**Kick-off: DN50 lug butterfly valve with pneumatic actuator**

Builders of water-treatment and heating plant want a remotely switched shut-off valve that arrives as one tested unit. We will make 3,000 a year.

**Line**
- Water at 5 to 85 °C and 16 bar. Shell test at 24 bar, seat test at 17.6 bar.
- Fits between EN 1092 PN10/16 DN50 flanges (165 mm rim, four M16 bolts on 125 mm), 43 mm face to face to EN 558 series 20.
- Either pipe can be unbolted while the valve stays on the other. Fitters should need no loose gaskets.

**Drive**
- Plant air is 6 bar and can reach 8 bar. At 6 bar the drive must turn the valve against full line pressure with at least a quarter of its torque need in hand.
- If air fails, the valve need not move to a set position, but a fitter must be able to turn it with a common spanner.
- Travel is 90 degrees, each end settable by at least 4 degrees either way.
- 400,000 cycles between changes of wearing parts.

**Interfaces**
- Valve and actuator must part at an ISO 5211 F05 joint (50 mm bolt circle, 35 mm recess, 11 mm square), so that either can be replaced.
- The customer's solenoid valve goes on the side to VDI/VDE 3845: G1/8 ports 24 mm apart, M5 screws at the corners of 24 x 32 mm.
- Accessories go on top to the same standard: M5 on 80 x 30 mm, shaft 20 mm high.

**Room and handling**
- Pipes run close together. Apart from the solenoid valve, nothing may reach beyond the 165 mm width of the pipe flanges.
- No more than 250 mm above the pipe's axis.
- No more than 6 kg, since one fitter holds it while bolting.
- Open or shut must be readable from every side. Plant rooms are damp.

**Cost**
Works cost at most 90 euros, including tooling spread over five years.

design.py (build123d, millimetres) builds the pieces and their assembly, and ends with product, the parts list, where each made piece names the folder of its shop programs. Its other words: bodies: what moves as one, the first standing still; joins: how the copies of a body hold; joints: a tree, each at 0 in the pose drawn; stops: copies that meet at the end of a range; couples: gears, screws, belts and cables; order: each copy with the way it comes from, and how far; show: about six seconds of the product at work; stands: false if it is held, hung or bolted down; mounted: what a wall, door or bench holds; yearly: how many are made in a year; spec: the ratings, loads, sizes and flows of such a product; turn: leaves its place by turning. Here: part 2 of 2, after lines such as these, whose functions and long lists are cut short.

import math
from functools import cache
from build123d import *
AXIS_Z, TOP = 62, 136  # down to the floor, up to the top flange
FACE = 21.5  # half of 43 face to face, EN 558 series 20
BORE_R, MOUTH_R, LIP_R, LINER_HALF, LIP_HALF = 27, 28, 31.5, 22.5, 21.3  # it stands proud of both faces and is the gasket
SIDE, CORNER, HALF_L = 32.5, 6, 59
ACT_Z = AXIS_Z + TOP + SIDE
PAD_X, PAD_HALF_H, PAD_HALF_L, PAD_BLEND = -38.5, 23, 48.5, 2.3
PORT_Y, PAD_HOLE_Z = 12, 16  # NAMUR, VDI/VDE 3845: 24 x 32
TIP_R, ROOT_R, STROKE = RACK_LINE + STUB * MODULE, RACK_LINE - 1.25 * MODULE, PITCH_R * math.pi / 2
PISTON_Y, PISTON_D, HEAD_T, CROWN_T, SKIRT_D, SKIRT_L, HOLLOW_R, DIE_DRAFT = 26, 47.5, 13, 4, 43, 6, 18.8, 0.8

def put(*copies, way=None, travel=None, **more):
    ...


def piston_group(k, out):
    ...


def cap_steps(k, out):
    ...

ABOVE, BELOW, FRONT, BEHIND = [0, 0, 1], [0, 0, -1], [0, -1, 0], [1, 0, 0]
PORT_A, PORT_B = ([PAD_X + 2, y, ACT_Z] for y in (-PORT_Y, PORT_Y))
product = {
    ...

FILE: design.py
    "bodies": {
        "frame": ["Body-1", "Housing-1"],
        "rotor": ["Pinion-1", "Stem-1", "Disc-1", "Stop cam-1", "Cam spacer-1", "Shaft circlip-1", "Shaft circlip-2", "Lower pinion O-ring-1", "Lower bearing-1", "Shim ring-2",
                  "Indicator-1", "Flag-1", "Flag-2", "Blank flag-1", "Blank flag-2", "Indicator screw-1"],
        **{f"piston {k}": [f"{name}-{k}" for name in ("Piston", "Piston O-ring", "Guide ring", "Rack pad")] for k in (1, 2)},
    },
    "joins": [*[[copy, "Body-1", "press"] for copy in ("Foot bush-1", "Neck bush-1", "Plate rivet-1", "Plate rivet-2")],
              ["Upper bearing-1", "Housing-1", "press"], *[[f"Rack pad-{k}", f"Piston-{k}", "press"] for k in (1, 2)],
              *[[f"{name}-{k}", "Indicator-1", "snap"] for name in ("Flag", "Blank flag") for k in (1, 2)]],
    "joints": [
        {"name": "turn", "type": "hinge", "on": "frame", "moves": "rotor", "at": [0, 0, ACT_Z], "axis": [0, 0, 1], "range": [0, 90]},
        *[{"name": f"stroke {k}", "type": "slide", "on": "frame", "moves": f"piston {k}", "at": [0, out * PISTON_Y, ACT_Z], "axis": [0, out, 0], "range": [0, STROKE]} for k, out in ((1, -1), (2, 1))],
    ],
    "couples": [{"follows": f"stroke {k}", "drive": "turn", "ratio": STROKE / 90, "between": [f"Piston-{k}", "Pinion-1"]} for k in (1, 2)],
    "stops": [{"joint": "turn", "at": 0, "between": ["Stop cam-1", "Stop screw-1"]}, {"joint": "turn", "at": 90, "between": ["Stop cam-1", "Stop screw-2"]}],
    "order": [
        put("Body-1"),
        put("Foot bush-1", way=ABOVE, travel=190), put("Neck bush-1", way=ABOVE, travel=110), put("Top bush-1", way=ABOVE, travel=30),
        put("Rating plate-1", way=FRONT, travel=20), put("Plate rivet-1", "Plate rivet-2", way=FRONT, travel=25),
        put("Liner-1", way=FRONT, travel=60), put("Disc-1", way=FRONT, travel=50), put("Stem-1", way=ABOVE, travel=190),
        *[put(copy, way=ABOVE, travel=35) for copy in ("Stem O-ring-1", "Shim ring-1", "Shaft circlip-1", "Retaining washer-1", "Bore circlip-1")],
        {"group": "actuator", "steps": [
            put("Housing-1"), put("Upper bearing-1", way=BELOW, travel=70),
            put("Cam spacer-1", way=BELOW, travel=65), put("Stop cam-1", way=FRONT, travel=80),  # held through the open end while the pinion goes in
            {"group": "pinion", "steps": [put("Pinion-1"), put("Lower bearing-1", way=BELOW, travel=15), put("Lower pinion O-ring-1", way=BELOW, travel=10)]},
            put("@pinion", way=BELOW, travel=95),
            *[put(copy, way=ABOVE, travel=25) for copy in ("Upper pinion O-ring-1", "Thrust washer-1", "Shim ring-2", "Shaft circlip-2")],
            # Both racks are started on the pinion together, and wound in by turning it by its flats
            piston_group(1, -1), put("@piston 1", way=FRONT, travel=90), piston_group(2, 1), put("@piston 2", way=[0, 1, 0], travel=90),
            *cap_steps(1, -1), *cap_steps(2, 1),
            *[put(f"{name}-1", f"{name}-2", way=BEHIND, travel=40) for name in ("Stop screw", "Stop O-ring", "Stop washer", "Lock nut")],
        ]},
        put("@actuator", way=ABOVE, travel=30),
        *[put(f"Mounting bolt-{k + 1}", path=[[0, 0, -21.5], [30 * a, 30 * b, 0]]) for k, (a, b) in enumerate([(-1, -1), (1, -1), (1, 1), (-1, 1)])],
        {"group": "indicator", "steps": [put("Indicator-1"), *[put(copy, way=way, travel=15) for copy, way in
                                                              (("Flag-1", BEHIND), ("Flag-2", [-1, 0, 0]), ("Blank flag-1", [0, 1, 0]), ("Blank flag-2", FRONT))]]},
        put("@indicator", way=ABOVE, travel=25), put("Indicator screw-1", way=ABOVE, travel=20),
    ],
    "show": [{"move": {"turn": 90}, "seconds": 2}, {"move": {"turn": 90}, "seconds": 1}, {"move": {"turn": 0}, "seconds": 2}, {"move": {"turn": 0}, "seconds": 1}],
    "stands": False,
    "mounted": ["Body-1"],
    "spec": {
        "mates": [["Body-1", "wafer valve 50", [0, -FACE, AXIS_Z], FRONT], ["Body-1", "PCD 125"], ["Body-1", "F05 valve top"],
                  ["Housing-1", "F05 actuator"], ["Housing-1", "NAMUR pad", [PAD_X, 0, ACT_Z], [-1, 0, 0]],
                  *[["Housing-1", "G1/8 port", [PAD_X, y, ACT_Z], [-1, 0, 0]] for y in (-PORT_Y, PORT_Y)]],
        "work": [{"drive": "stroke 1", "by": "fluid", "out": "turn", "travel": 90, "newtons": 18000, "rated": 2170}],
        "loads": [{"in": "Body-1", "bar": 16}, {"in": "Housing-1", "bar": 8}, {"joint": "turn", "newton_metres": 35}],  # the actuator stalls with 35 Nm at 8 bar
        "flows": [{"of": "water", "bar": 16, "in": [0, -LIP_HALF + 2, AXIS_Z], "out": [0, LIP_HALF - 2, AXIS_Z], "open": {"turn": 90}, "shut": {"turn": 0}, "bore": 15},
                  {"of": "air", "bar": 8, "in": PORT_A, "out": [0, 20, ACT_Z], "bore": 2},
                  {"of": "air", "bar": 8, "in": PORT_B, "out": [0, -HALF_L - 5, ACT_Z], "bore": 2},
                  {"of": "air", "bar": 8, "in": PORT_B, "out": [0, HALF_L + 5, ACT_Z], "bore": 2}],
    },
}
